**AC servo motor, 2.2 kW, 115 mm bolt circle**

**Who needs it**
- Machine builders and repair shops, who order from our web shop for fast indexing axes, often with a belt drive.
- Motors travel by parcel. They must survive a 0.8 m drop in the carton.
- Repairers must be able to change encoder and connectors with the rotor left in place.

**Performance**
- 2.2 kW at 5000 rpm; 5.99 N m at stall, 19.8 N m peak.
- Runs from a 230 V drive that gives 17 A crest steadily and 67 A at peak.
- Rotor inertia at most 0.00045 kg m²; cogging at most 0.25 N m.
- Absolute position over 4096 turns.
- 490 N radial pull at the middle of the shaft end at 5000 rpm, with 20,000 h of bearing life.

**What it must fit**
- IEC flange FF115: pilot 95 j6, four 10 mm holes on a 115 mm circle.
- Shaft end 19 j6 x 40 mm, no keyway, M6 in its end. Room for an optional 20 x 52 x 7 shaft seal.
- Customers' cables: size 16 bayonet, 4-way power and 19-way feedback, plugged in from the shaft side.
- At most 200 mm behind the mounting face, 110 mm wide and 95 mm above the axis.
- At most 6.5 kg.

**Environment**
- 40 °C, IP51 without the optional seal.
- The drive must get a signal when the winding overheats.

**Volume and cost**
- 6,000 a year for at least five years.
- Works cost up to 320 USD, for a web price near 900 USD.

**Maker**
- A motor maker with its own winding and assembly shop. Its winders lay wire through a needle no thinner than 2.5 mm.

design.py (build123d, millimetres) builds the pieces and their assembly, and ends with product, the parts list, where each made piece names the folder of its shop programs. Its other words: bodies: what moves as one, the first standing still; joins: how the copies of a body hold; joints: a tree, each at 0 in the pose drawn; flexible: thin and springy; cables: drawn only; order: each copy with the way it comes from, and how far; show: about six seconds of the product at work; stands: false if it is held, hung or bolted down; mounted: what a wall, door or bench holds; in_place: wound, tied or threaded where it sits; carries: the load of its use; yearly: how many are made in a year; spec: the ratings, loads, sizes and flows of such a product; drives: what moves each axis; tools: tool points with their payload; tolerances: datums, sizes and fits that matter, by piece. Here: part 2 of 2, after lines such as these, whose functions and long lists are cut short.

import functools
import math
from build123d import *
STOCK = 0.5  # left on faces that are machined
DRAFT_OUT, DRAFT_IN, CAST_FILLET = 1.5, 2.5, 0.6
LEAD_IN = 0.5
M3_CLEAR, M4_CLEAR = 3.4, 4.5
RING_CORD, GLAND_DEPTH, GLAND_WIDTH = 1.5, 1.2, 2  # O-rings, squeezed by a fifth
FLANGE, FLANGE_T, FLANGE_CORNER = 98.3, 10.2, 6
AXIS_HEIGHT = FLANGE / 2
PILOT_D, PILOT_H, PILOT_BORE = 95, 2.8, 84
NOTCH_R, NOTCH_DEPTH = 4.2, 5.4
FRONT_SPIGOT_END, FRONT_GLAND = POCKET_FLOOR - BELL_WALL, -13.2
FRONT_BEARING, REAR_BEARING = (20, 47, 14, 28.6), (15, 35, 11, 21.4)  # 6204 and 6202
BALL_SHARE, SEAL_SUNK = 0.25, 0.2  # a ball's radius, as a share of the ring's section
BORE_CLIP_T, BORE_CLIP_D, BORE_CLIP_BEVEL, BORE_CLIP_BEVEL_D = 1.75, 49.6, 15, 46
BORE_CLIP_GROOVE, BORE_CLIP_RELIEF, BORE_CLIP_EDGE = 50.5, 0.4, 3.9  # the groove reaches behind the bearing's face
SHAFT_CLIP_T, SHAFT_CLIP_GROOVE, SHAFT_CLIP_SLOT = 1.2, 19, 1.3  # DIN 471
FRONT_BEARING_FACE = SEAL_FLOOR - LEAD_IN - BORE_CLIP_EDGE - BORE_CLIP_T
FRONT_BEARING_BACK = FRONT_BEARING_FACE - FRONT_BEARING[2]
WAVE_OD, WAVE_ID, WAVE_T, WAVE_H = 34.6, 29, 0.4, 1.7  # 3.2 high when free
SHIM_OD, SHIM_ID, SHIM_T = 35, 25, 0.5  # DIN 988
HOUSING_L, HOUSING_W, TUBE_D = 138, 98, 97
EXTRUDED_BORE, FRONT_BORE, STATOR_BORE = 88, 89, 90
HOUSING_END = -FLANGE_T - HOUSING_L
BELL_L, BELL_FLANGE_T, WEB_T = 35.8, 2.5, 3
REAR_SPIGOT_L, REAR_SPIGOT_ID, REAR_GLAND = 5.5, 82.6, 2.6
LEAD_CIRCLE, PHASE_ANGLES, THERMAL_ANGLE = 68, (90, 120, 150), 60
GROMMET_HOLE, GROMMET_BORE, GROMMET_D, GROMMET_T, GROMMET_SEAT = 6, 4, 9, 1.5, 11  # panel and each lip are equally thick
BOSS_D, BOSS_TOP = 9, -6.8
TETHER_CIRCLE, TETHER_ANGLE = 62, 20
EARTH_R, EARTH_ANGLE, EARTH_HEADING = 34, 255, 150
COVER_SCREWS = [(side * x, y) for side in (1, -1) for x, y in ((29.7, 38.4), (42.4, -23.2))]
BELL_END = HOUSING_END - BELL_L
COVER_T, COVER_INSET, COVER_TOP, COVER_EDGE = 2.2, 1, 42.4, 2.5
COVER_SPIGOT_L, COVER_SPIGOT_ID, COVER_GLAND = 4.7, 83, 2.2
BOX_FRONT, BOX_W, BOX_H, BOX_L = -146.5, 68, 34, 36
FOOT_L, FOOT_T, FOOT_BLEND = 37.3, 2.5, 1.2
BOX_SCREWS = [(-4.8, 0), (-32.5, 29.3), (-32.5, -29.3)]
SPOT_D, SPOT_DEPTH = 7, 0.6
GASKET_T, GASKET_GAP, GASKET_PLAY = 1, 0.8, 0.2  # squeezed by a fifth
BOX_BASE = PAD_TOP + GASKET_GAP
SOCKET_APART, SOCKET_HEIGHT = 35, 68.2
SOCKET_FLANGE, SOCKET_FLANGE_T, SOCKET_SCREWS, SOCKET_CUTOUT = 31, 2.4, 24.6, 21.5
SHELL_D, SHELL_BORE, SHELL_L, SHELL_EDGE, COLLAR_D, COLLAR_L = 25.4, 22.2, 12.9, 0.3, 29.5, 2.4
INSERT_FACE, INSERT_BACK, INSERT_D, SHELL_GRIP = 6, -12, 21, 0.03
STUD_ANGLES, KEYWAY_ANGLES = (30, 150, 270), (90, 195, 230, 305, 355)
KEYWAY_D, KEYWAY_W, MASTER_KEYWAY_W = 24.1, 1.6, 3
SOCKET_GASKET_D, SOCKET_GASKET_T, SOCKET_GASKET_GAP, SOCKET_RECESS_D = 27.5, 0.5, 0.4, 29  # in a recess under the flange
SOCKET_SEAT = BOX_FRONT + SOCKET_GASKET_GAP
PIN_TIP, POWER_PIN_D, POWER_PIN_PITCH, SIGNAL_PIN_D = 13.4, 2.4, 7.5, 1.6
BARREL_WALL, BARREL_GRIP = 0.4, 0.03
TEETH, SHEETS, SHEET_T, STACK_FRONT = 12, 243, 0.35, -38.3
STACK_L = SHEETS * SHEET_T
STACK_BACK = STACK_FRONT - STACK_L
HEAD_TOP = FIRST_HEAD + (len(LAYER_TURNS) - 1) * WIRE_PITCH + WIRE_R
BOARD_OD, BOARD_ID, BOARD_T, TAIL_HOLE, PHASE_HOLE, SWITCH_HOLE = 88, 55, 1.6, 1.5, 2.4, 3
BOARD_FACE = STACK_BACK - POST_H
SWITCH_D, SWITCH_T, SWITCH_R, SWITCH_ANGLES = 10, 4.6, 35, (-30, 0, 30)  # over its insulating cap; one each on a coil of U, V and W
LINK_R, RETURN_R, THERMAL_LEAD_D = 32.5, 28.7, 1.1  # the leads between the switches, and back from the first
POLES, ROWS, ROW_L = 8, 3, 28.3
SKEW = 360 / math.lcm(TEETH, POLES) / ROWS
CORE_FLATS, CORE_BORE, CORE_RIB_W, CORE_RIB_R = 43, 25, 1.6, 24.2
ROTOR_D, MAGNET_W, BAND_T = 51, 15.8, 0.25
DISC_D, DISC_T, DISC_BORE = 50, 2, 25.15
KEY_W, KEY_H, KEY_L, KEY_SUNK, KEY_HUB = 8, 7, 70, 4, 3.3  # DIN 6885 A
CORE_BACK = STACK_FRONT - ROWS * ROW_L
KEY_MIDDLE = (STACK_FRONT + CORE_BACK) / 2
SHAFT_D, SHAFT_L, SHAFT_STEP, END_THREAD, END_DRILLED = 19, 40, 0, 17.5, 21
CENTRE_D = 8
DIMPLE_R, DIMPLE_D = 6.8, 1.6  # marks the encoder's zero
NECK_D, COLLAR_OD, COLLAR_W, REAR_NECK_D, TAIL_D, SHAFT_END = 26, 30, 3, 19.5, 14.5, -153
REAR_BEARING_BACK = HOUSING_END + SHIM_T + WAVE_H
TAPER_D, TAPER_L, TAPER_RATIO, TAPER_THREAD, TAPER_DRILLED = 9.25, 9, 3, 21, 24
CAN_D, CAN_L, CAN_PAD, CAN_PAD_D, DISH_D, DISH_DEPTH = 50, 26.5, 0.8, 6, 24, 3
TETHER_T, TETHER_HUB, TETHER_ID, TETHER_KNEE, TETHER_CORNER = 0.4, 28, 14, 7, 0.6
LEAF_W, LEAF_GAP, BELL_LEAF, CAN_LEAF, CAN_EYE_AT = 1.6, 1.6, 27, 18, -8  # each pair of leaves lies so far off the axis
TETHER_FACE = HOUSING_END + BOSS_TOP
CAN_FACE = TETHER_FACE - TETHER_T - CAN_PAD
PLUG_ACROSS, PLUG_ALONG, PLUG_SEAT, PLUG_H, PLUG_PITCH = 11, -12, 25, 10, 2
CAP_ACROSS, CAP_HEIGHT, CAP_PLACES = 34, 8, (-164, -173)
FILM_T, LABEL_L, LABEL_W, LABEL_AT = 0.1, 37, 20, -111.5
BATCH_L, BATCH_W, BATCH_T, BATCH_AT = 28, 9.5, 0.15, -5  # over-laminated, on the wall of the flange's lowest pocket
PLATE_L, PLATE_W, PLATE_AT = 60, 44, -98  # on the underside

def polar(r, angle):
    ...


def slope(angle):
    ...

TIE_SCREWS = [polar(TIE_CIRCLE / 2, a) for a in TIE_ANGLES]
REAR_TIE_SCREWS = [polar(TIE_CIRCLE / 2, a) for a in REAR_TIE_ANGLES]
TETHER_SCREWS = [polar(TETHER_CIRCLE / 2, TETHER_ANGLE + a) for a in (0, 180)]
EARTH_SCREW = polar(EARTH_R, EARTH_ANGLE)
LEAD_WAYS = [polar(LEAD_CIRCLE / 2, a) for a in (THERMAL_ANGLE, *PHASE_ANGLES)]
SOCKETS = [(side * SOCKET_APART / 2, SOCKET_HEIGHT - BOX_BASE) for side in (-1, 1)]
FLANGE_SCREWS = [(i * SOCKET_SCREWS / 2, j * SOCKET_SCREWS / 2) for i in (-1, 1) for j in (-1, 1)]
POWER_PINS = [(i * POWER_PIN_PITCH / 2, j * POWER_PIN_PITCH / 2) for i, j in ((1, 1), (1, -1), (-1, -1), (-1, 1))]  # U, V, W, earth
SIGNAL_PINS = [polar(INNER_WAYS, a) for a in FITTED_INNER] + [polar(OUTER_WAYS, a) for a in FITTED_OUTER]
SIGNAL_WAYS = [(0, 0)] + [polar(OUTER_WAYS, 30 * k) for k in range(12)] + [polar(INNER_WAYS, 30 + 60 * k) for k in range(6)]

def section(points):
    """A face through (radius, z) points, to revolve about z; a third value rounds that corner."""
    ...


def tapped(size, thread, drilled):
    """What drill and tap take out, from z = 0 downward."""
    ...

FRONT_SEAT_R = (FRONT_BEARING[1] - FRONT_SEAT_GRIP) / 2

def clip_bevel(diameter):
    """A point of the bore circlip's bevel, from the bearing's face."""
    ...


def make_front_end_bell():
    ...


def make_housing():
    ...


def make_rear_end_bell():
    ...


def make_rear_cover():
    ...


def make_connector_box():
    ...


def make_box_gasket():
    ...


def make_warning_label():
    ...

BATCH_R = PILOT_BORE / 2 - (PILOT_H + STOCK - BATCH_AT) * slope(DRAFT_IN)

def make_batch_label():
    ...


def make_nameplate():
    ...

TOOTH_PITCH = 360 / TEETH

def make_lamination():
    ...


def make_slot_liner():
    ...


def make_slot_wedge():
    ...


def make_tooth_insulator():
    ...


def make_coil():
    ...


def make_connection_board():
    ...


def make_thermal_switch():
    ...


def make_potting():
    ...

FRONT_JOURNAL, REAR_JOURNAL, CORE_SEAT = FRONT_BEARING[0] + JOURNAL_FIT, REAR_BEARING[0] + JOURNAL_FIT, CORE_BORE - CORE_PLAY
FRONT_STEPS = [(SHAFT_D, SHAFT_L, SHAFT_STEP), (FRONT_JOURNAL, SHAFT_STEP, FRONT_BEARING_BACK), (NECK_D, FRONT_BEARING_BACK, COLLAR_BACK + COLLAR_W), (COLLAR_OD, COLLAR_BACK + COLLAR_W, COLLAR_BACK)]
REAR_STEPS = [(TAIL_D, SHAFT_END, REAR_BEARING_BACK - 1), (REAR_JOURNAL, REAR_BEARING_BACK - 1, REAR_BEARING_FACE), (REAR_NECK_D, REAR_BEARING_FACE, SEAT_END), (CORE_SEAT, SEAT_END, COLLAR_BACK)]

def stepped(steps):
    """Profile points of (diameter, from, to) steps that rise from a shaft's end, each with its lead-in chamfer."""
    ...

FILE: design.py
def make_shaft():
    with BuildPart() as shaft:
        revolve(section([(0, SHAFT_L), *stepped(FRONT_STEPS), *stepped(REAR_STEPS)[::-1], (0, SHAFT_END)]), Axis.Z)
        with BuildSketch(Plane.XY.offset(FRONT_BEARING_FACE)):  # circlip groove
            Circle(NECK_D / 2)
            Circle(SHAFT_CLIP_GROOVE / 2, mode=Mode.SUBTRACT)
        extrude(amount=SHAFT_CLIP_SLOT, mode=Mode.SUBTRACT)
        with Locations((0, 0, SHAFT_L)):
            add(tapped(6, END_THREAD, END_DRILLED), mode=Mode.SUBTRACT)
            Cone(0, CENTRE_D / 2, CENTRE_D / 2 / slope(30), align=(Align.CENTER, Align.CENTER, Align.MAX), mode=Mode.SUBTRACT)
            with Locations((0, DIMPLE_R)):
                Cone(0, DIMPLE_D / 2, DIMPLE_D / 2, align=(Align.CENTER, Align.CENTER, Align.MAX), mode=Mode.SUBTRACT)
        with Locations(Pos(0, 0, SHAFT_END) * Rot(180, 0, 0)):  # the encoder's taper and screw
            add(tapped(4, TAPER_THREAD, TAPER_DRILLED), mode=Mode.SUBTRACT)
            Cone((TAPER_D - TAPER_L / TAPER_RATIO) / 2, TAPER_D / 2, TAPER_L, align=(Align.CENTER, Align.CENTER, Align.MAX), mode=Mode.SUBTRACT)
        with BuildSketch(Plane.XZ.offset(KEY_SUNK - CORE_BORE / 2)), Locations((0, KEY_MIDDLE)):  # keyway
            SlotOverall(KEY_L, KEY_W, rotation=90)
        extrude(amount=-KEY_H, mode=Mode.SUBTRACT)
    return shaft.part


@functools.cache
def core_outline(bore, skew):
    with BuildSketch() as outline:
        RegularPolygon(CORE_FLATS / 2, POLES, major_radius=False, rotation=180 / POLES + skew)
        with PolarLocations(CORE_RIB_R - 2, POLES, start_angle=180 / POLES + skew):  # ribs that space the magnets
            RectangleRounded(4, CORE_RIB_W, 0.4)
        Circle(bore / 2, mode=Mode.SUBTRACT)
        RectangleRounded(KEY_W + 0.05, CORE_BORE / 2 + KEY_HUB, 0.25, align=(Align.CENTER, Align.MIN), mode=Mode.SUBTRACT)
    return outline.face()


CORE_PROFILE = [(CORE_BORE / 2 + LEAD_IN, ROW_L), (CORE_BORE / 2, ROW_L - LEAD_IN), (CORE_BORE / 2, LEAD_IN), (CORE_BORE / 2 + LEAD_IN, 0)]


def rotor_core(skew):
    """Its facets are turned against its keyway by that angle."""
    with BuildPart() as core:
        extrude(core_outline(CORE_BORE - 2 * STOCK, skew), amount=ROW_L)
        revolve(section([(0, ROW_L), *CORE_PROFILE, (0, 0)]), Axis.Z, mode=Mode.SUBTRACT)
    return core.part


def make_middle_core():
    return rotor_core(0)


def make_end_core():
    return rotor_core(SKEW)  # turned over, it is skewed the other way


def make_magnet():
    with BuildPart() as magnet:
        with BuildSketch():
            Circle(ROTOR_D / 2)
            with Locations((CORE_FLATS / 2, 0)):
                Rectangle(ROTOR_D, MAGNET_W, align=(Align.MIN, Align.CENTER), mode=Mode.INTERSECT)
        extrude(amount=ROW_L - 0.1)
    return magnet.part


def ring(outside, inside, length):
    with BuildPart() as part:
        with BuildSketch():
            Circle(outside / 2)
            Circle(inside / 2, mode=Mode.SUBTRACT)
        extrude(amount=length)
    return part.part


def make_rotor_band():
    return ring(ROTOR_D + 2 * BAND_T, ROTOR_D, ROWS * ROW_L)


def make_balance_disc():
    return ring(DISC_D, DISC_BORE, DISC_T)  # without the holes that each rotor gets on the balancing machine


def make_key():
    with BuildPart() as key:
        with BuildSketch():
            SlotOverall(KEY_L, KEY_W)
        extrude(amount=KEY_H)
        chamfer(key.faces().sort_by(Axis.Z)[0].edges() + key.faces().sort_by(Axis.Z)[-1].edges(), 0.3)
    return key.part


def ball_track(bore, outside, width, play):
    """The ring that the balls sweep."""
    return Pos(0, 0, width / 2) * Solid.make_torus((bore + outside) / 4, BALL_SHARE * (outside - bore) / 2 + play)


def make_inner_ring(bore, outside, width, land):
    with BuildPart() as inner:
        add(ring(land, bore, width))
        add(ball_track(bore, outside, width, 0.02), mode=Mode.SUBTRACT)
    return inner.part


def make_outer_ring(bore, outside, width, land):
    with BuildPart() as outer:  # in one with the balls and both seals
        add(ring(outside, land + 0.4, width))
        chamfer(outer.edges().filter_by(GeomType.CIRCLE).group_by(SortBy.RADIUS)[-1], 0.3)
        add(ball_track(bore, outside, width, 0))
        with BuildSketch(Plane.XY, Plane.XY.offset(width - SEAL_SUNK)):
            Circle((outside - land + bore) / 2 + 1)
        extrude(amount=SEAL_SUNK, mode=Mode.SUBTRACT)
    return outer.part


def make_bore_circlip():
    lug, wide, hole, gap = 6.4, 4.4, 2.5, 7.3
    outer = BORE_CLIP_D / 2
    reach, across = outer - lug + hole, gap / 2 + hole
    turn = math.asin(across / reach)
    with BuildPart() as clip:
        with BuildSketch() as flat:
            Circle(outer + wide)
            with Locations((0, -0.2 * wide)):
                Circle(outer - 0.8 * wide, mode=Mode.SUBTRACT)  # the ring thins toward its lugs
            with Locations(Rot(0, 0, math.degrees(turn))), Locations((-gap / 4, -outer)):
                Rectangle(2 * hole + gap / 2, 2 * lug)
            mirror(about=Plane.YZ)
            Circle(outer, mode=Mode.INTERSECT)
            Rectangle(gap, 2 * outer, align=(Align.CENTER, Align.MAX), mode=Mode.SUBTRACT)
            fillet(flat.vertices(), 0.2 * wide)
            with Locations(*[(side * across, -reach * math.cos(turn)) for side in (-1, 1)]):
                Circle(hole / 2, mode=Mode.SUBTRACT)
        extrude(amount=BORE_CLIP_T)
        revolve(section([clip_bevel(BORE_CLIP_BEVEL_D), clip_bevel(BORE_CLIP_GROOVE), (BORE_CLIP_GROOVE / 2, BORE_CLIP_T)]), Axis.Z, mode=Mode.SUBTRACT)
    return clip.part


def make_shaft_circlip():
    lug, wide, hole, gap = 4, 2.6, 2, 3.6
    inner, across = SHAFT_CLIP_GROOVE / 2, (gap + lug) / 2
    with BuildPart() as clip:
        with BuildSketch() as flat:
            with Locations((0, 0.2 * wide)):
                Circle(inner + 0.8 * wide)
            with Locations((-across, -0.6 * inner), (across, -0.6 * inner)):
                Rectangle(lug, inner + lug, align=(Align.CENTER, Align.MAX))
            Circle(inner + lug, mode=Mode.INTERSECT)
            Circle(inner, mode=Mode.SUBTRACT)
            Rectangle(gap, inner + 2 * lug, align=(Align.CENTER, Align.MAX), mode=Mode.SUBTRACT)
            fillet(flat.vertices(), 0.15 * wide)
            down = math.sqrt((inner + lug - hole) ** 2 - across**2)
            with Locations((-across, -down), (across, -down)):
                Circle(hole / 2, mode=Mode.SUBTRACT)
        extrude(amount=SHAFT_CLIP_T)
    return clip.part


def make_wave_spring():
    wave = (WAVE_H - WAVE_T) / 2
    rims = [Edge.make_spline([(*polar(d / 2, a), wave + polar(wave, 3 * a)[0]) for a in range(0, 360, 10)], periodic=True) for d in (WAVE_ID, WAVE_OD)]
    with BuildPart() as spring:
        extrude(Face.make_surface_from_curves(*rims), amount=WAVE_T, dir=(0, 0, 1))
    return spring.part


def make_shim():
    return ring(SHIM_OD, SHIM_ID, SHIM_T)


def make_o_ring(bore):
    with BuildPart() as seal:
        Torus((bore + RING_CORD) / 2, RING_CORD / 2)
    return seal.part


# ---------------------------------------------------------------- encoder

BELL_EYE, CAN_EYE = (-math.sqrt((TETHER_CIRCLE / 2) ** 2 - BELL_LEAF**2), BELL_LEAF), (CAN_LEAF, CAN_EYE_AT)
TETHER_TURN = TETHER_ANGLE - math.degrees(math.atan2(BELL_EYE[1], BELL_EYE[0]))
CAN_PADS = [polar(math.hypot(*CAN_EYE), math.degrees(math.atan2(CAN_EYE_AT, CAN_LEAF)) + TETHER_TURN + a) for a in (0, 180)]
QUILL_D, CAN_THREAD = 12, 6


def make_encoder():
    with BuildPart() as can:
        revolve(section([(QUILL_D / 2 + 0.05, 0), (CAN_D / 2, 0), (CAN_D / 2, -CAN_L), (DISH_D / 2, -CAN_L), (QUILL_D / 2 + 0.05, DISH_DEPTH - CAN_L)]), Axis.Z)
        fillet(can.edges().filter_by(GeomType.CIRCLE).group_by(SortBy.RADIUS)[-1].sort_by(Axis.Z)[0], 1.5)
        with Locations(*CAN_PADS):
            Cylinder(CAN_PAD_D / 2, CAN_PAD, align=(Align.CENTER, Align.CENTER, Align.MIN))
        with BuildSketch(Plane.XY.offset(CAN_PAD)), Locations(*CAN_PADS):
            Circle(2.5 / 2)
        extrude(amount=-CAN_THREAD, mode=Mode.SUBTRACT)
        socket = Plane.XZ.offset(-PLUG_SEAT - 4)
        with BuildSketch(socket), Locations((PLUG_ACROSS, PLUG_ALONG)):  # shrouded socket
            Rectangle(12, 8)
        extrude(amount=14)
        extrude(socket * Pos(PLUG_ACROSS, PLUG_ALONG) * plug_outline(0.05), amount=4, dir=(0, -1, 0), mode=Mode.SUBTRACT)
    return can.part


def make_encoder_shaft():
    mouth, seated = SHAFT_END - CAN_FACE, TAPER_L - 1
    with BuildPart() as quill:
        revolve(section([(2.2, mouth + seated), ((TAPER_D - seated / TAPER_RATIO) / 2, mouth + seated), (TAPER_D / 2, mouth), (TAPER_D / 2, 1), (QUILL_D / 2, 1),
                         (QUILL_D / 2, DISH_DEPTH - CAN_L), (2.2, DISH_DEPTH - CAN_L)]), Axis.Z)
    return quill.part


def plug_outline(play):
    with BuildSketch() as outline:
        Rectangle(4 * PLUG_PITCH + 1.6 + 2 * play, 2 * PLUG_PITCH + 1 + 2 * play)
        with Locations((0, PLUG_PITCH + 0.5)):  # key
            Rectangle(2 + 2 * play, 1.4 + 2 * play)
    return outline.face()


def make_encoder_plug():
    with BuildPart() as plug:
        extrude(plug_outline(0), amount=-PLUG_H)
        with BuildSketch(Plane.XY.offset(-PLUG_H)), GridLocations(PLUG_PITCH, PLUG_PITCH, 4, 2):
            Rectangle(1.3, 1.3)
        extrude(amount=1, mode=Mode.SUBTRACT)
    return plug.part


def make_tether():
    """Two leaves along x join a stiff web to the bell, and two along y join it to the can. Each pair bends one way and takes torque along its length."""
    x, y, hub = CAN_LEAF + LEAF_W / 2, BELL_LEAF + LEAF_W / 2, TETHER_HUB / 2
    slit, knee = x - LEAF_W - LEAF_GAP, y - TETHER_KNEE
    with BuildSketch() as half:
        Polygon((hub, 0), (slit, hub / 2), (slit, knee), (x, knee), (x, y), (x - TETHER_KNEE, y), (x - TETHER_KNEE - LEAF_GAP, y - LEAF_W - LEAF_GAP),
                polar(hub, 130), (0, 0), align=None)
        with Locations((x, y)):
            Rectangle(x - BELL_EYE[0], LEAF_W, align=(Align.MAX, Align.MAX))
            Rectangle(LEAF_W, y - CAN_EYE_AT, align=(Align.MAX, Align.MAX))
        with Locations(BELL_EYE):
            Circle(BOSS_D / 2)
        with Locations(CAN_EYE):
            Circle(CAN_PAD_D / 2)
    with BuildPart() as tether:  # under 60 N/mm across the shaft in any direction, 1600 N m/rad about it
        with BuildSketch() as flat:
            Circle(hub)
            with PolarLocations(0, 2):
                add(half.sketch)
            fillet(flat.vertices(), TETHER_CORNER)
            Circle(TETHER_ID / 2, mode=Mode.SUBTRACT)
            for eye, hole in ((BELL_EYE, M3_CLEAR), (CAN_EYE, 2.7)):
                with PolarLocations(0, 2), Locations(eye):
                    Circle(hole / 2, mode=Mode.SUBTRACT)
        extrude(amount=TETHER_T)
    return tether.part


# ---------------------------------------------------------------- receptacles and wiring parts

MOUTH = SOCKET_FLANGE_T + SHELL_L


def make_socket_flange():
    with BuildPart() as flange:
        with BuildSketch(Plane.XY.offset(-SOCKET_GASKET_GAP)):
            RectangleRounded(SOCKET_FLANGE, SOCKET_FLANGE, (SOCKET_FLANGE - SOCKET_SCREWS) / 2)
        extrude(amount=SOCKET_GASKET_GAP + SOCKET_FLANGE_T)
        chamfer(flange.faces().sort_by(Axis.Z)[-1].edges(), 0.4)
        Cylinder(SOCKET_RECESS_D / 2, SOCKET_GASKET_GAP, align=(Align.CENTER, Align.CENTER, Align.MAX), mode=Mode.SUBTRACT)
        Hole((SHELL_D - SHELL_GRIP) / 2)
        with Locations(*FLANGE_SCREWS):
            Hole(2.9 / 2)
    return flange.part


def receptacle(ways, pin, plugged=()):
    """The moulded insert with its contact cavities; those without a contact are plugged."""
    with BuildPart() as body:
        with BuildSketch(Plane.XY.offset(INSERT_BACK)):
            Circle(INSERT_D / 2)
        extrude(amount=INSERT_FACE - INSERT_BACK)
        chamfer(body.edges().sort_by(Axis.Z)[0], LEAD_IN)
        with Locations(*ways):
            Hole(pin / 2 + BARREL_WALL)
        for way in plugged:
            with Locations((*way, INSERT_FACE)):
                Cylinder(pin / 2 + BARREL_WALL, 4, mode=Mode.SUBTRACT)
    return body.part


def make_power_receptacle():
    return receptacle(POWER_PINS, POWER_PIN_D)


def make_feedback_receptacle():
    return receptacle(SIGNAL_PINS, SIGNAL_PIN_D, [way for way in SIGNAL_WAYS if way not in SIGNAL_PINS])


def make_bayonet_shell():
    neck, seat, outer, bore = SOCKET_FLANGE_T + COLLAR_L, (INSERT_D - SHELL_GRIP) / 2, SHELL_D / 2, SHELL_BORE / 2
    with BuildPart() as shell:
        revolve(section([(seat, 0), (outer, 0), (outer, SOCKET_FLANGE_T), (COLLAR_D / 2, SOCKET_FLANGE_T), (COLLAR_D / 2, neck - 0.6), (COLLAR_D / 2 - 0.6, neck), (outer, neck),
                         (outer, MOUTH - SHELL_EDGE), (outer - SHELL_EDGE, MOUTH), (bore + SHELL_EDGE, MOUTH), (bore, MOUTH - SHELL_EDGE), (bore, INSERT_FACE), (seat, INSERT_FACE)]), Axis.Z)
        with Locations(*[Rot(0, 0, a) * Pos(outer + 0.5, 0, MOUTH - 3.5) for a in STUD_ANGLES]):
            Cylinder(1, 2, rotation=(0, 90, 0))
        with BuildSketch(Plane.XY.offset(INSERT_FACE)):  # the keyways run the whole depth that a plug goes in
            for angle in KEYWAY_ANGLES:
                with Locations(Rot(0, 0, angle)):
                    Rectangle(KEYWAY_D / 2, MASTER_KEYWAY_W if angle == KEYWAY_ANGLES[0] else KEYWAY_W, align=(Align.MIN, Align.CENTER))
        extrude(amount=MOUTH - INSERT_FACE, mode=Mode.SUBTRACT)
    return shell.part


def make_contact(pin):
    barrel = pin / 2 + BARREL_WALL + BARREL_GRIP / 2
    with BuildPart() as contact:  # crimp barrel and pin
        revolve(section([(0, INSERT_BACK), (barrel, INSERT_BACK), (barrel, INSERT_FACE), (pin / 2, INSERT_FACE), (pin / 2, PIN_TIP), (0, PIN_TIP)]), Axis.Z)
        fillet(contact.edges().sort_by(Axis.Z)[-1], 0.4 * pin)
    return contact.part


def make_receptacle_gasket():
    return ring(SOCKET_GASKET_D, SOCKET_CUTOUT, SOCKET_GASKET_T)


def make_grommet():
    with BuildPart() as grommet:
        with Locations((0, 0, GROMMET_T / 2), (0, 0, -1.5 * GROMMET_T)):
            Cylinder(GROMMET_D / 2, GROMMET_T)
        fillet(grommet.edges().filter_by(GeomType.CIRCLE), 0.4 * GROMMET_T)
        with Locations((0, 0, -GROMMET_T / 2)):
            Cylinder(GROMMET_HOLE / 2, GROMMET_T)
        Hole(GROMMET_BORE / 2)
    return grommet.part


LUG_T, LUG_END, LUG_TUBE, LOCK_WASHER_T = 1.6, 14, 4.2, 0.9


def make_earth_lug():
    palm, barrel = 8, 7
    with BuildPart() as lug:
        with BuildSketch():
            Circle(palm / 2)
            Rectangle(LUG_END - barrel + 1, LUG_TUBE - 1, align=(Align.MIN, Align.CENTER))
            Circle(4.3 / 2, mode=Mode.SUBTRACT)
        extrude(amount=LUG_T)
        with BuildSketch(Plane.YZ.offset(LUG_END)), Locations((0, LUG_TUBE / 2)):
            Circle(LUG_TUBE / 2)
        extrude(amount=-barrel)
        with BuildSketch(Plane.YZ.offset(LUG_END)), Locations((0, LUG_TUBE / 2)):
            Circle(1.3)
        extrude(amount=1 - barrel, mode=Mode.SUBTRACT)
    return lug.part


def make_crimp_cap():
    with BuildPart() as cap:
        revolve(section([(0, -15), (1.2, -15), (1.9, -14), (1.9, -8), (3, -6), (3, 0), (2.4, 0), (2.4, -5), (0, -5)]), Axis.Z)
    return cap.part


# ---------------------------------------------------------------- screws


def shank(d, length):
    return [(d / 2, 0), (d / 2, 0.12 * d - length), (0.38 * d, -length), (0, -length)]


def make_cap_screw(d, length):
    head, key = {3: (5.5, 2.5), 4: (7, 3)}[d]
    with BuildPart() as screw:
        revolve(section([(0, d), (head / 2 - 0.1 * d, d), (head / 2, 0.9 * d), (head / 2, 0), *shank(d, length)]), Axis.Z)
        with BuildSketch(Plane.XY.offset(d)):
            RegularPolygon(key / 2, 6, major_radius=False)
        extrude(amount=-0.55 * d, mode=Mode.SUBTRACT)
    return screw.part


def make_pan_screw(d, length):
    head, high = {2.5: (5, 2.1), 3: (5.6, 2.4), 4: (8, 3.1)}[d]
    with BuildPart() as screw:
        revolve(section([(0, high), (head / 2, high), (head / 2, 0), *shank(d, length)]), Axis.Z)
        fillet(screw.edges().sort_by(Axis.Z)[-1], 0.55 * high)
        with BuildSketch(Plane.XY.offset(high)):
            Rectangle(d, d / 4)
            Rectangle(d / 4, d)
        extrude(amount=-0.55 * high, mode=Mode.SUBTRACT)
    return screw.part


def make_lock_washer():
    with BuildPart() as washer:  # pressed flat
        add(ring(7.6, 4.1, LOCK_WASHER_T))
        with Locations(Location((3, 0, LOCK_WASHER_T / 2), (30, 0, 0))):  # the slanting split
            Box(3, 0.3, 4 * LOCK_WASHER_T, mode=Mode.SUBTRACT)
    return washer.part


def make_button_screw(length):
    d, head, high = 4, 7.6, 2.2
    with BuildPart() as screw:
        revolve(section([(0, high), (head / 2, high), (head / 2, 0), *shank(d, length)]), Axis.Z)
        fillet(screw.edges().sort_by(Axis.Z)[-1], high - 0.3)
        with BuildSketch(Plane.XY.offset(high)):
            RegularPolygon(1.25, 6, major_radius=False)
        extrude(amount=-1.3, mode=Mode.SUBTRACT)
    return screw.part


# ---------------------------------------------------------------- assembly

MOTOR = Location(Plane((0, 0, AXIS_HEIGHT), x_dir=(0, 1, 0), z_dir=(1, 0, 0)))
FLIP = Rot(180, 0, 0)
TOOTH_ANGLES, STACK_MIDDLE = [TOOTH_PITCH * k for k in range(TEETH)], STACK_FRONT - STACK_L / 2
ROW_BACKS = [STACK_FRONT - ROW_L * (k + 1) for k in range(ROWS)]
POWER, FEEDBACK = [(across, SOCKET_HEIGHT) for across, _ in SOCKETS]


def at(along, across=0, up=0, turn=0):
    """A place on the motor: along the shaft from the mounting face, and off its axis."""
    return MOTOR * Pos(across, up, along) * Rot(0, 0, turn)


def on_box(x, y, z):
    return Pos(BOX_FRONT + x, y, AXIS_HEIGHT + BOX_BASE + z)


if __name__ == "__main__":
    lamination, liner, wedge, insulator, coil = make_lamination(), make_slot_liner(), make_slot_wedge(), make_tooth_insulator(), make_coil()
    end_core, magnet, balance_disc, grommet, switch = make_end_core(), make_magnet(), make_balance_disc(), make_grommet(), make_thermal_switch()
    small_ring, shell, socket_gasket, crimp_cap = make_o_ring(FRONT_BORE - 2 * RING_CORD), make_bayonet_shell(), make_receptacle_gasket(), make_crimp_cap()
    socket_flange, power_pin, signal_pin = make_socket_flange(), make_contact(POWER_PIN_D), make_contact(SIGNAL_PIN_D)
    front_screw, rear_screw, cover_screw, tether_screw = make_cap_screw(3, 12), make_cap_screw(3, 10), make_button_screw(10), make_pan_screw(3, 6)
    foot_screw, socket_screw, can_screw = make_pan_screw(3, 8), make_pan_screw(2.5, 6), make_pan_screw(2.5, 5)
    assembly = Compound(children=[
        at(-FLANGE_T) * make_housing(),  # Housing-1
        at(0) * make_front_end_bell(),  # Front end bell-1
        at(HOUSING_END) * make_rear_end_bell(),  # Rear end bell-1
        at(BELL_END) * make_rear_cover(),  # Rear cover-1
        on_box(0, 0, 0) * make_connector_box(),  # Connector box-1
        on_box(0, 0, -(GASKET_T + GASKET_GAP) / 2) * make_box_gasket(),  # Box gasket-1
        *[at(z) * small_ring for z in (FRONT_GLAND, BELL_END + COVER_GLAND)],  # O-ring 86
        at(HOUSING_END + REAR_GLAND) * make_o_ring(STATOR_BORE - 2 * RING_CORD),  # O-ring 87-1
        *[at(STACK_FRONT - SHEET_T * (k + 1)) * lamination for k in range(SHEETS)],  # Lamination
        *[at(STACK_MIDDLE, turn=a) * liner for a in TOOTH_ANGLES],  # Slot liner
        *[at(STACK_MIDDLE, turn=a) * wedge for a in TOOTH_ANGLES],  # Slot wedge
        *[at(z, turn=a) * side * insulator for z, side in ((STACK_FRONT, Rot()), (STACK_BACK, FLIP)) for a in TOOTH_ANGLES],  # Tooth insulator
        *[at(STACK_FRONT, turn=a) * coil for a in TOOTH_ANGLES],  # Coil
        at(BOARD_FACE - BOARD_T) * make_connection_board(),  # Connection board-1
        *[at(STACK_BACK - HEAD_TOP - SWITCH_T, *polar(SWITCH_R, a)) * switch for a in SWITCH_ANGLES],  # Thermal switch
        at(STACK_MIDDLE) * make_potting(),  # Potting-1
        at(0) * make_shaft(),  # Shaft-1
        at(KEY_MIDDLE, 0, CORE_BORE / 2 - KEY_SUNK) * Rot(-90, 0, 90) * make_key(),  # Rotor key-1
        at(ROW_BACKS[0]) * end_core,  # End core-1
        at(ROW_BACKS[1]) * make_middle_core(),  # Middle core-1
        at(ROW_BACKS[1]) * Rot(0, 180, 0) * end_core,  # End core-2
        *[at(z + 0.05, turn=360 / POLES * k + SKEW * (1 - row)) * magnet for row, z in enumerate(ROW_BACKS) for k in range(POLES)],  # Magnet
        *[at(z) * balance_disc for z in (STACK_FRONT, CORE_BACK - DISC_T)],  # Balance disc
        at(CORE_BACK) * make_rotor_band(),  # Rotor band-1
        at(FRONT_BEARING_BACK) * make_inner_ring(*FRONT_BEARING),  # Front bearing inner ring-1
        at(FRONT_BEARING_BACK) * make_outer_ring(*FRONT_BEARING),  # Front bearing outer ring-1
        at(FRONT_BEARING_FACE, turn=90) * make_bore_circlip(),  # Bore circlip-1
        at(FRONT_BEARING_FACE) * make_shaft_circlip(),  # Shaft circlip-1
        at(REAR_BEARING_BACK) * make_inner_ring(*REAR_BEARING),  # Rear bearing inner ring-1
        at(REAR_BEARING_BACK) * make_outer_ring(*REAR_BEARING),  # Rear bearing outer ring-1
        at(HOUSING_END + SHIM_T) * make_wave_spring(),  # Wave spring-1
        at(HOUSING_END) * make_shim(),  # Shim-1
        at(CAN_FACE) * make_encoder(),  # Encoder-1
        at(CAN_FACE) * make_encoder_shaft(),  # Encoder shaft-1
        at(TETHER_FACE - TETHER_T, turn=TETHER_TURN) * make_tether(),  # Encoder tether-1
        at(CAN_FACE, PLUG_ACROSS, PLUG_SEAT) * Pos(0, 0, PLUG_ALONG) * Rot(90, 0, 0) * make_encoder_plug(),  # Encoder plug-1
        at(SOCKET_SEAT, *POWER) * make_power_receptacle(),  # Power receptacle-1
        at(SOCKET_SEAT, *POWER) * shell,  # Power shell-1
        at(SOCKET_SEAT, *POWER) * socket_flange,  # Power flange-1
        *[at(SOCKET_SEAT, *POWER) * Pos(*p) * power_pin for p in POWER_PINS],  # Power contact
        at(SOCKET_SEAT, *FEEDBACK) * make_feedback_receptacle(),  # Feedback receptacle-1
        at(SOCKET_SEAT, *FEEDBACK) * shell,  # Feedback shell-1
        at(SOCKET_SEAT, *FEEDBACK) * socket_flange,  # Feedback flange-1
        *[at(SOCKET_SEAT, *FEEDBACK) * Pos(*p) * signal_pin for p in SIGNAL_PINS],  # Signal contact
        *[at(BOX_FRONT - (SOCKET_GASKET_T - SOCKET_GASKET_GAP) / 2, *s) * socket_gasket for s in (POWER, FEEDBACK)],  # Receptacle gasket
        *[at(HOUSING_END - WEB_T + GROMMET_T, *p) * grommet for p in LEAD_WAYS],  # Grommet
        at(TETHER_FACE, *EARTH_SCREW, EARTH_HEADING) * FLIP * make_earth_lug(),  # Earth lug-1
        at(TETHER_FACE - LUG_T, *EARTH_SCREW) * FLIP * make_lock_washer(),  # Lock washer-1
        *[at(x, CAP_ACROSS, CAP_HEIGHT) * Rot(-90, 0, 0) * crimp_cap for x in CAP_PLACES],  # Crimp cap
        *[at(-NOTCH_DEPTH, *p) * front_screw for p in TIE_SCREWS],  # Front bell screw
        *[at(HOUSING_END - BELL_FLANGE_T, *p) * FLIP * rear_screw for p in REAR_TIE_SCREWS],  # Rear bell screw
        *[at(BELL_END - COVER_T, *p) * FLIP * cover_screw for p in COVER_SCREWS],  # Cover screw
        on_box(*BOX_SCREWS[0], BOX_H - SPOT_DEPTH) * make_pan_screw(3, 40),  # Long box screw-1
        *[on_box(*p, FOOT_T) * foot_screw for p in BOX_SCREWS[1:]],  # Box foot screw
        *[at(SOCKET_SEAT + SOCKET_FLANGE_T, *s) * Pos(*p) * socket_screw for s in (POWER, FEEDBACK) for p in FLANGE_SCREWS],  # Receptacle screw
        at(CAN_FACE - CAN_L + DISH_DEPTH) * FLIP * make_cap_screw(4, 45),  # Encoder screw-1
        *[at(TETHER_FACE, *p) * can_screw for p in CAN_PADS],  # Can screw
        *[at(TETHER_FACE - TETHER_T, *p) * FLIP * tether_screw for p in TETHER_SCREWS],  # Tether screw
        at(TETHER_FACE - LUG_T - LOCK_WASHER_T, *EARTH_SCREW) * FLIP * make_pan_screw(4, 8),  # Earth screw-1
        at(LABEL_AT, -HOUSING_W / 2) * Rot(0, -90, 0) * make_warning_label(),  # Warning label-1
        at(BATCH_AT, 0, -BATCH_R, -90) * Rot(0, DRAFT_IN, 0) * Pos(-BATCH_R, 0) * Rot(0, 0, -math.degrees(BATCH_L / BATCH_R) / 2) * make_batch_label(),  # Batch label-1
        at(PLATE_AT, 0, -HOUSING_W / 2) * Rot(90, 0, 90) * make_nameplate(),  # Nameplate-1
    ])


# ---------------------------------------------------------------- wiring

FORWARD, BACK, UP, DOWN, LEFT = [1, 0, 0], [-1, 0, 0], [0, 0, 1], [0, 0, -1], [0, -1, 0]
PIN_BACK, POWER_BEND, SIGNAL_BEND = SOCKET_SEAT + INSERT_BACK, 9, 4.5
PHASE_LOOPS = (9, 7, 2)  # each lead runs so far back before it turns; pulled straight, it stands 20 or more out of the box's front


def via(along, across, up, way):
    return ["frame", [along, across, AXIS_HEIGHT + up], list(way)]


def into_pin(along, socket, pin, bend):
    """Up through the box, and forward into a contact's barrel."""
    y, z = socket[0] + pin[0], socket[1] + pin[1]
    return [via(along, y, z - bend, UP), via(along + bend, y, z, FORWARD), via(PIN_BACK, y, z, FORWARD)]

def phase_lead(angle, pin, turn):
    """From the board through the web, then in one wide U up into the box."""
    pad, end = Vector(*polar(LEAD_CIRCLE / 2, angle)), Vector(*POWER) + Vector(*pin)
    way = (end - pad).normalized()
    low, high, rise = pad + way * POWER_BEND, end - way * POWER_BEND, (0, way.X, way.Y)
    return {"d": 2.6, "finish": "black plastic", "through": [
        via(BOARD_FACE - BOARD_T, pad.X, pad.Y, BACK), via(turn, pad.X, pad.Y, BACK), via(turn - POWER_BEND, low.X, low.Y, rise),
        via(turn - POWER_BEND, high.X, high.Y, rise), via(turn, end.X, end.Y, FORWARD), via(PIN_BACK, end.X, end.Y, FORWARD)]}


def earth_lead():
    heading, deep = polar(1, EARTH_HEADING), PIN_BACK - 14
    start = [s + h * (LUG_END - 4) for s, h in zip(EARTH_SCREW, heading)]
    mouth = [s + h * (LUG_END + 1) for s, h in zip(EARTH_SCREW, heading)]
    return {"d": 2.6, "finish": "green plastic", "through": [
        *[via(TETHER_FACE - LUG_TUBE / 2, *p, (0, *heading)) for p in (start, mouth)], via(-163, -33, -10, (-0.45, -0.3, 0.85)), via(deep, -30, 17, (0, 0.4, 0.9)),
        via(deep, POWER[0] + POWER_PINS[3][0], 48, UP), *into_pin(deep, POWER, POWER_PINS[3], POWER_BEND)]}


def encoder_lead(k, colour):
    along, across = CAN_FACE + PLUG_ALONG + (0.5 - k % 2) * PLUG_PITCH, PLUG_ACROSS + (k // 2 - 1.5) * PLUG_PITCH
    pin = sorted(SIGNAL_PINS[:8])[k]
    return {"d": 0.9, "finish": f"{colour} plastic", "through": [
        via(along, across, PLUG_SEAT + PLUG_H - 1, UP), via(along, across, PLUG_SEAT + PLUG_H + 3, UP), *into_pin(along + 2, FEEDBACK, pin, SIGNAL_BEND)]}


def in_bed(r, angle):
    """Round the winding's rear end, level with the middle of the switches."""
    return via(STACK_BACK - HEAD_TOP - SWITCH_T / 2, *polar(r, angle), (0, *polar(1, angle + 90)))


def at_switch(r, angle, side):
    """Where the circle of radius r meets the rim of the switch at that angle."""
    return in_bed(r, angle + side * math.degrees(math.acos((r**2 + SWITCH_R**2 - (SWITCH_D / 2) ** 2) / (2 * r * SWITCH_R))))


def white_lead(through):
    return {"d": THERMAL_LEAD_D, "finish": "white plastic", "through": through}


def thermal_leads(k):
    """From one end of the chain of switches to a crimp cap, and from the cap to its pin."""
    y, z = polar(LEAD_CIRCLE / 2 + (0.6, -0.6)[k], THERMAL_ANGLE)
    cap, floor = CAP_PLACES[k], CAP_HEIGHT - 5
    bed = ([at_switch(LINK_R, SWITCH_ANGLES[-1], 1), in_bed(LINK_R, THERMAL_ANGLE - 8)],
           [at_switch(SWITCH_R - SWITCH_D / 2 + 0.3, SWITCH_ANGLES[0], 1), *[in_bed(RETURN_R, a) for a in range(SWITCH_ANGLES[0] + 15, THERMAL_ANGLE - 10, 15)], in_bed(RETURN_R + 1.5, THERMAL_ANGLE - 6)])[k]
    return [white_lead(through) for through in (
        [*bed, via(BOARD_FACE, y, z, BACK), via(TETHER_FACE, y, z, BACK), via(cap, CAP_ACROSS - 0.7, CAP_HEIGHT + 2, DOWN), via(cap, CAP_ACROSS - 0.7, floor, DOWN)],
        [via(cap, CAP_ACROSS + 0.7, floor, UP), via(cap, CAP_ACROSS + 0.7, CAP_HEIGHT + 2, UP), via(-165, 24 - 2 * k, 42, UP), *into_pin(-164, FEEDBACK, SIGNAL_PINS[8 + k], SIGNAL_BEND)])]


# ---------------------------------------------------------------- product


def copies(piece, count, first=1):
    return [f"{piece}-{k}" for k in range(first, first + count)]


def put(names, way, travel):
    return {"put": [names] if isinstance(names, str) else names, "from": way, "travel": travel}


def cast(folder, finish="black paint"):
    return {"folder": folder, "material": "aluminium A380", "finish": finish}


def female(d, pitch, start, end):
    return {"male": False, "d": d, "pitch": pitch, "from": list(start), "to": list(end)}


def male(d, pitch, length):
    return {"male": True, "d": d, "pitch": pitch, "from": [0, 0, 0], "to": [0, 0, -length]}


def iso_fit(drawn, along, nominal, lower, upper):
    """A round face's limits: the ISO 286 deviations of its nominal size, counted from the size as drawn."""
    return {"at": [0, drawn / 2, along], "size": [round(nominal + deviation - drawn, 3) for deviation in (lower, upper)]}


def row_steps(row):
    magnets = MAGNETS[POLES * row : POLES * (row + 1)]
    return [{"group": f"row {row + 1}", "steps": [{"put": [CORES[row]]}, put(magnets, BACK, 33)]}, put(f"@row {row + 1}", BACK, 124)]


def receptacle_steps(kind, contacts, number):
    body = [f"{kind} receptacle-1", f"{kind} shell-1", f"{kind} flange-1"]
    return [{"group": kind.lower(), "steps": [{"put": body}, put(f"Receptacle gasket-{number}", BACK, 15), put(contacts, BACK, 30)]},
            put(f"@{kind.lower()}", FORWARD, 20), put(copies("Receptacle screw", 4, 4 * number - 3), FORWARD, 15)]


LAMINATIONS, COILS, CORES, MAGNETS = copies("Lamination", SHEETS), copies("Coil", TEETH), ["End core-1", "Middle core-1", "End core-2"], copies("Magnet", ROWS * POLES)
INSULATORS, LINERS, GROMMETS = copies("Tooth insulator", 2 * TEETH), copies("Slot liner", TEETH), copies("Grommet", len(LEAD_WAYS))
WEDGES, SWITCHES = copies("Slot wedge", TEETH), copies("Thermal switch", len(SWITCH_ANGLES))
POWER_CONTACTS, SIGNAL_CONTACTS = copies("Power contact", len(POWER_PINS)), copies("Signal contact", len(SIGNAL_PINS))
ENCODER = "optical multi-turn absolute encoder, 4096 turns, 1024 sin/cos, 5 V 0.1 A, taper shaft 1:3"
POWER_SOCKET, FEEDBACK_SOCKET = "metal bayonet panel receptacle size 16, 4 ways, 500 V 23 A", "metal bayonet panel receptacle size 16, 19 ways, 250 V 5 A"
# C3 leaves running clearance once the rings are pressed on and in; seals and grease bear the motor's 125 C
FRONT_BEARING_TYPE, REAR_BEARING_TYPE = [f"ball bearing {size}-2RS C3, FKM seals, polyurea grease to 180 C" for size in (6204, 6202)]
SHAFT_LOAD_AT = [SHAFT_L / 2, 0, AXIS_HEIGHT]

product = {
    "name": "AC servo motor, 2.2 kW, 115 mm bolt circle",
    "yearly": 6000,
    "pieces": {
        "Housing": {"folder": "housing", "material": "aluminium 6063-T6", "finish": "black paint"},
        "Front end bell": cast("front_end_bell", "#757376 aluminium"),
        "Rear end bell": cast("rear_end_bell"),
        "Rear cover": cast("rear_cover"),
        "Connector box": cast("connector_box"),
        "Box gasket": {"folder": "box_gasket", "material": "rubber FKM", "finish": "black rubber"},
        "O-ring 86": {"bought": "ORING 86x1.5", "material": "rubber FKM"},
        "O-ring 87": {"bought": "ORING 87x1.5", "material": "rubber FKM"},
        "Lamination": {"folder": "lamination", "material": "electrical steel M270-35A", "finish": "steel"},
        "Slot liner": {"folder": "slot_liner", "material": "PET", "finish": "white plastic"},
        "Slot wedge": {"folder": "slot_wedge", "material": "PPSU", "finish": "#c9953c plastic"},
        "Tooth insulator": {"folder": "tooth_insulator", "material": "PPS-GF40", "finish": "#e6dcb4 plastic"},
        "Coil": {"folder": "coil", "material": "copper", "finish": "copper", "flexible": True},
        "Connection board": {"folder": "connection_board", "material": "FR4", "finish": "green plastic"},
        "Thermal switch": {"bought": "bimetal winding thermostat, opens at 155 C, 250 V 2.5 A, reinforced insulation (0.5 mm cap, double-insulated leads, 4 kV test)",
                           "material": "steel", "finish": "white plastic", "grams": 1.5},
        "Potting": {"bought": "two-part potting epoxy resin, mineral filled, class H, 167 ml", "material": "epoxy resin", "finish": "#7a4a28 plastic", "grams": 266},
        "Shaft": {"folder": "shaft", "material": "steel C45", "finish": "bright steel"},
        "Rotor key": {"bought": "parallel key DIN6885 A 8 x 7 x 70, steel C45", "material": "steel C45", "finish": "bright steel", "grams": 30},
        "End core": {"folder": "end_core", "material": "sintered steel", "finish": "steel"},
        "Middle core": {"folder": "middle_core", "material": "sintered steel", "finish": "steel"},
        "Magnet": {"bought": "NdFeB loaf magnet N42UH 28.2 x 15.8 x 4, nickel plated", "material": "neodymium", "finish": "nickel", "grams": 11.9},  # a 180 C grade, which bears the peak current until the thermal switches open
        "Balance disc": {"folder": "balance_disc", "material": "brass C260", "finish": "brass"},
        "Rotor band": {"bought": "aramid roving band in epoxy", "material": "aramid", "finish": "#d8b23a plastic", "grams": 4.7, "flexible": True},  # limp while it is wound, stiff once cured
        "Front bearing inner ring": {"bought": FRONT_BEARING_TYPE, "material": "bearing steel 100Cr6", "finish": "steel", "grams": 30},
        "Front bearing outer ring": {"bought": FRONT_BEARING_TYPE, "material": "bearing steel 100Cr6", "finish": "blackened steel", "grams": 78},
        "Rear bearing inner ring": {"bought": REAR_BEARING_TYPE, "material": "bearing steel 100Cr6", "finish": "steel", "grams": 12},
        "Rear bearing outer ring": {"bought": REAR_BEARING_TYPE, "material": "bearing steel 100Cr6", "finish": "blackened steel", "grams": 33},
        "Bore circlip": {"bought": "bevelled bore circlip 47 x 1.75, 15 deg, groove 50.5", "material": "spring steel", "finish": "blackened spring steel", "grams": 6.5, "flexible": True},
        "Shaft circlip": {"bought": "shaft circlip DIN 471 20 x 1.2, groove 19 x 1.3", "material": "spring steel", "finish": "blackened spring steel", "grams": 1.3, "flexible": True},
        "Wave spring": {"bought": "wave spring washer for bearing 6202, 34.6 x 29 x 0.4, 3.2 free, 60 N at 1.7", "material": "spring steel", "finish": "bright steel", "grams": 0.9, "flexible": True},
        "Shim": {"bought": "shim ring 25 x 35 x 0.5, steel, DIN 988", "material": "steel", "finish": "bright steel", "grams": 1.9},
        "Encoder": {"bought": ENCODER, "material": "steel", "finish": "nickel", "grams": 150,
                    "threads": [female(2.5, 0.45, (*p, CAN_PAD), (*p, CAN_PAD - CAN_THREAD)) for p in CAN_PADS]},
        "Encoder shaft": {"bought": ENCODER, "material": "stainless steel", "finish": "bright steel", "grams": 22},
        "Encoder tether": {"folder": "encoder_tether", "material": "stainless spring steel 301", "finish": "stainless steel"},
        "Encoder plug": {"bought": "keyed crimp plug, 2 x 4 ways, 2 mm pitch, 2 A", "material": "PA6", "finish": "#2f6fe0 plastic", "grams": 0.8},
        "Power receptacle": {"bought": POWER_SOCKET, "material": "PA6-GF30", "finish": "black plastic", "grams": 8},
        "Power shell": {"bought": POWER_SOCKET, "material": "brass", "finish": "nickel", "grams": 21},
        "Power flange": {"bought": POWER_SOCKET, "material": "zinc", "finish": "black paint", "grams": 7},  # bare on its seat and under the screw heads
        "Power contact": {"bought": "crimp pin contact size 12, 2.5 mm2, 23 A", "material": "brass", "finish": "gold", "grams": 1.4},
        "Feedback receptacle": {"bought": FEEDBACK_SOCKET, "material": "PA6-GF30", "finish": "black plastic", "grams": 7},
        "Feedback shell": {"bought": FEEDBACK_SOCKET, "material": "brass", "finish": "nickel", "grams": 21},
        "Feedback flange": {"bought": FEEDBACK_SOCKET, "material": "zinc", "finish": "black paint", "grams": 7},
        "Signal contact": {"bought": "crimp pin contact size 16, 0.25 mm2, 5 A", "material": "brass", "finish": "gold", "grams": 0.7},
        "Receptacle gasket": {"bought": "flat ring gasket for receptacle size 16", "material": "rubber FKM", "finish": "black rubber", "grams": 0.2},
        "Grommet": {"bought": "silicone grommet for a 6 mm hole, 6 x 4, 1.5 mm panel, to 180 C", "material": "silicone", "finish": "black rubber", "grams": 0.2},
        "Earth lug": {"bought": "bare ring terminal 2.5 mm2, M4", "material": "copper, tinned", "finish": "tin", "grams": 1.2},
        "Crimp cap": {"bought": "closed-end crimp splice, 0.3 to 1.5 mm2", "material": "PA6", "finish": "#f0d0d0 plastic", "grams": 0.4},
        "Front bell screw": {"bought": "ISO4762 M3x12", "finish": "blackened steel"},
        "Rear bell screw": {"bought": "ISO4762 M3x10", "finish": "blackened steel"},
        "Cover screw": {"bought": "ISO7380 M4x10", "finish": "blackened steel"},
        "Long box screw": {"bought": "cross-recess pan head screw DIN 7985, M3 x 40", "material": "steel", "finish": "blackened steel", "grams": 2.4, "threads": [male(3, 0.5, 40)]},
        "Box foot screw": {"bought": "ISO7045 M3x8", "finish": "blackened steel"},
        "Receptacle screw": {"bought": "ISO7045 M2.5x6", "finish": "blackened steel"},
        "Encoder screw": {"bought": "ISO4762 M4x45"},
        "Can screw": {"bought": "ISO7045 M2.5x5"},
        "Tether screw": {"bought": "ISO7045 M3x6"},
        "Earth screw": {"bought": "ISO7045 M4x8"},
        "Lock washer": {"bought": "spring lock washer M4, DIN 127 B, 4.1 x 7.6 x 0.9", "material": "spring steel", "finish": "zinc steel", "grams": 0.2},
        "Warning label": {"folder": "warning_label", "material": "PET", "finish": "white plastic"},
        "Batch label": {"folder": "batch_label", "material": "PET", "finish": "white plastic"},
        "Nameplate": {"folder": "nameplate", "material": "PET", "finish": "white plastic"},
    },
    "tolerances": {
        "Shaft": {"features": [
            iso_fit(SHAFT_D, SHAFT_L / 2, SHAFT_D, -0.004, 0.009),  # j6
            iso_fit(FRONT_JOURNAL, FRONT_BEARING_BACK + FRONT_BEARING[2] / 2, FRONT_BEARING[0], 0.002, 0.011),  # k5
            iso_fit(REAR_JOURNAL, REAR_BEARING_BACK + REAR_BEARING[2] / 2, REAR_BEARING[0], 0.001, 0.009)]},  # k5
        "Front end bell": {"features": [
            iso_fit(PILOT_D, PILOT_H / 2, PILOT_D, -0.009, 0.013),  # j6
            iso_fit(2 * FRONT_SEAT_R, FRONT_BEARING_BACK + FRONT_BEARING[2] / 2, FRONT_BEARING[1], -0.033, -0.008)]},  # N7
    },
    "bodies": {
        "frame": ["Housing-1"],
        "rotor": ["Shaft-1", "Rotor key-1", *CORES, *MAGNETS, *copies("Balance disc", 2), "Rotor band-1", "Front bearing inner ring-1", "Rear bearing inner ring-1",
                  "Shaft circlip-1", "Encoder shaft-1", "Encoder screw-1"],
    },
    # Every screw but those that carry the earth (earth, box and receptacle screws) goes in with thread-locking compound, which is not among the joins
    "joins": [
        *[[a, b, "glue"] for a, b in zip(LAMINATIONS, LAMINATIONS[1:])],  # baked bonding varnish
        *[[sheet, "Housing-1", "press"] for sheet in LAMINATIONS],
        *[[coil, "Connection board-1", "solder"] for coil in COILS],
        *[[piece, "Potting-1", "glue"] for piece in ("Housing-1", "Connection board-1", *SWITCHES, *WEDGES)],
        *[[core, "Shaft-1", "glue"] for core in CORES],  # retaining compound for 200 C; the key takes the torque
        *[[magnet, CORES[k // POLES], "glue"] for k, magnet in enumerate(MAGNETS)],
        *[["Rotor band-1", magnet, "glue"] for magnet in MAGNETS],
        ["Balance disc-1", CORES[0], "glue"], ["Balance disc-2", CORES[-1], "glue"],
        ["Front bearing inner ring-1", "Shaft-1", "press"], ["Rear bearing inner ring-1", "Shaft-1", "press"],
        ["Front bearing outer ring-1", "Front end bell-1", "press"],
        ["Bore circlip-1", "Front end bell-1", "snap"], ["Shaft circlip-1", "Shaft-1", "snap"],
        *[[grommet, "Rear end bell-1", "snap"] for grommet in GROMMETS],
        ["Encoder plug-1", "Encoder-1", "press"],  # a latch holds the plug in its socket
        *[[f"{kind} shell-1", f"{kind} {part}-1", "press"] for kind in ("Power", "Feedback") for part in ("receptacle", "flange")],  # each set is sold as one piece
        *[[pin, "Power receptacle-1", "press"] for pin in POWER_CONTACTS],  # each contact clicks into a clip in its cavity
        *[[pin, "Feedback receptacle-1", "press"] for pin in SIGNAL_CONTACTS],  # clipped likewise
        ["Warning label-1", "Housing-1", "glue"], ["Nameplate-1", "Housing-1", "glue"], ["Batch label-1", "Front end bell-1", "glue"],
    ],
    "joints": [{"name": "shaft", "type": "hinge", "on": "frame", "moves": "rotor", "at": [0, 0, AXIS_HEIGHT], "axis": FORWARD}],
    "drives": [{"joint": "shaft", "by": ["Lamination-1", "Magnet-1"], "rated": 5.99, "peak": 19.8, "speed": 30000, "brake": False}],
    "tools": [{"on": "Shaft-1", "at": SHAFT_LOAD_AT, "payload_kg": 50}],  # no payload, but the radial pull of a belt that the shaft is rated for
    # Rails, all from the servo drive in its cabinet, which also holds overcurrent trip, stop circuit and safe torque-off:
    #   motor, 3 x 230 V PWM, 17 A crest steady and 67 A peak: power pins U, V, W, three 2.5 mm2 leads, connection board, twelve coils in star
    #   protective earth: fourth power pin, green 2.5 mm2 lead, lug on its own screw in the rear end bell; from there over bare, screwed faces to the box and both shells, where the cables' screens end
    #   encoder, 5 V 0.1 A: feedback pins for 5 V, common and the sine, cosine and data pairs, eight leads, keyed plug
    #   thermal switches, 24 V 10 mA from the drive's over-temperature input: two feedback pins, white leads, two crimp caps, one switch a phase in series
    "cables": [
        *[phase_lead(angle, pin, PIN_BACK - loop) for angle, pin, loop in zip(PHASE_ANGLES, POWER_PINS, PHASE_LOOPS)],
        earth_lead(),
        *[encoder_lead(k, colour) for k, colour in enumerate(("red", "blue", "white", "brown", "pink", "black", "grey", "green"))],
        *thermal_leads(0), *thermal_leads(1),
        *[white_lead([at_switch(LINK_R, a, 1), at_switch(LINK_R, b, -1)]) for a, b in zip(SWITCH_ANGLES, SWITCH_ANGLES[1:])],
    ],
    "order": [
        {"group": "stator", "steps": [
            {"put": LAMINATIONS[:1]}, *[put(sheet, BACK, 2) for sheet in LAMINATIONS[1:]],
            put(LINERS, FORWARD, 94), put(INSULATORS[:TEETH], FORWARD, 10), put(INSULATORS[TEETH:], BACK, 10),
            {"put": COILS, "in_place": "wound"}, put(WEDGES, FORWARD, 104),
            put(SWITCHES, BACK, 10), put("Connection board-1", BACK, 10)]},
        # An expanding mandrel with a blade in one slot opening lowers the stator into the hot housing, its leads toward the top; a degree either way does no harm
        {"put": ["Housing-1"]}, put("@stator", BACK, 130), {"put": ["Potting-1"], "in_place": "poured"},
        # The stator's leads go through the grommets while the bell is still a lead's length away, and are drawn on as it closes
        {"group": "rear", "steps": [{"put": ["Rear end bell-1"]}, put(GROMMETS, BACK, 10), put("Shim-1", FORWARD, 15), put("Wave spring-1", FORWARD, 15), put("O-ring 87-1", FORWARD, 15)]},
        put("@rear", BACK, 25), put(copies("Rear bell screw", len(REAR_TIE_SCREWS)), BACK, 45),
        {"group": "rotor", "steps": [
            {"put": ["Shaft-1"]}, put("Balance disc-1", BACK, 124), put("Rotor key-1", UP, 10), *[step for row in range(ROWS) for step in row_steps(row)],
            put("Balance disc-2", BACK, 35), {"put": ["Rotor band-1"], "in_place": "wound"}]},
        {"group": "front", "steps": [
            {"put": ["Front end bell-1"]}, put(["Front bearing inner ring-1", "Front bearing outer ring-1"], FORWARD, 33), put("Bore circlip-1", FORWARD, 18),
            put("O-ring 86-1", BACK, 15), put("@rotor", BACK, 73), put("Shaft circlip-1", FORWARD, 58),
            put(["Rear bearing inner ring-1", "Rear bearing outer ring-1"], BACK, 20)]},
        # A guide rod, drawn into the shaft's taper, runs in the bore behind the rear bearing seat: it keeps the magnets off the teeth, and shim and wave spring in their seat
        put("@front", FORWARD, 151), put(copies("Front bell screw", len(TIE_SCREWS)), FORWARD, 20),
        put("Earth lug-1", BACK, 35), put("Lock washer-1", BACK, 35), put("Earth screw-1", BACK, 40),
        {"group": "encoder", "steps": [{"put": ["Encoder-1", "Encoder shaft-1"]}, put("Encoder tether-1", FORWARD, 15), put(copies("Can screw", 2), FORWARD, 10)]},
        put("@encoder", BACK, 45), put("Encoder screw-1", BACK, 55), put(copies("Tether screw", 2), BACK, 40),
        {"group": "box", "steps": [{"put": ["Connector box-1"]}, *receptacle_steps("Feedback", SIGNAL_CONTACTS, 2)]},  # with its harness, on the bench
        put("Box gasket-1", UP, 10), put("@box", UP, 20), put(["Long box screw-1", *copies("Box foot screw", 2)], UP, 45),
        *receptacle_steps("Power", POWER_CONTACTS, 1),  # the loops in the four leads let their contacts come out through the box's front
        {"put": ["Encoder plug-1"], "path": [[0, 0, 4.5], [-25, 0, 0]]}, put("Crimp cap-1", BACK, 30), put("Crimp cap-2", BACK, 20),
        {"group": "cover", "steps": [{"put": ["Rear cover-1"]}, put("O-ring 86-2", FORWARD, 10)]},
        put("@cover", BACK, 15), put(copies("Cover screw", len(COVER_SCREWS)), BACK, 15),
        put("Warning label-1", LEFT, 5), put("Nameplate-1", DOWN, 5), {"put": ["Batch label-1"], "path": [[0, 0, 2], [20, 0, 0]]},
    ],
    "show": [{"move": {"shaft": 90}, "seconds": 0.8}, {"move": {"shaft": 180}, "seconds": 0.8}, {"move": {"shaft": 1080}, "seconds": 2.4, "steady": True}, {"move": {"shaft": 0}, "seconds": 2}],
    "carries": [{"on": ["Shaft-1"], "newtons": 490}],
    "stands": False,
    "mounted": ["Front end bell-1"],
    "spec": {
        "grams": 5900, "size": [228.5, 98.3, 133], "volts": 230, "watts": 2200, "ip": 51,
        "mates": [["Front end bell-1", "PCD 115"], ["Shaft-1", "M6"]],
        "loads": [{"on": "Shaft-1", "newtons": 490, "way": DOWN, "at": SHAFT_LOAD_AT}, {"joint": "shaft", "newton_metres": 19.8}],
    },
}
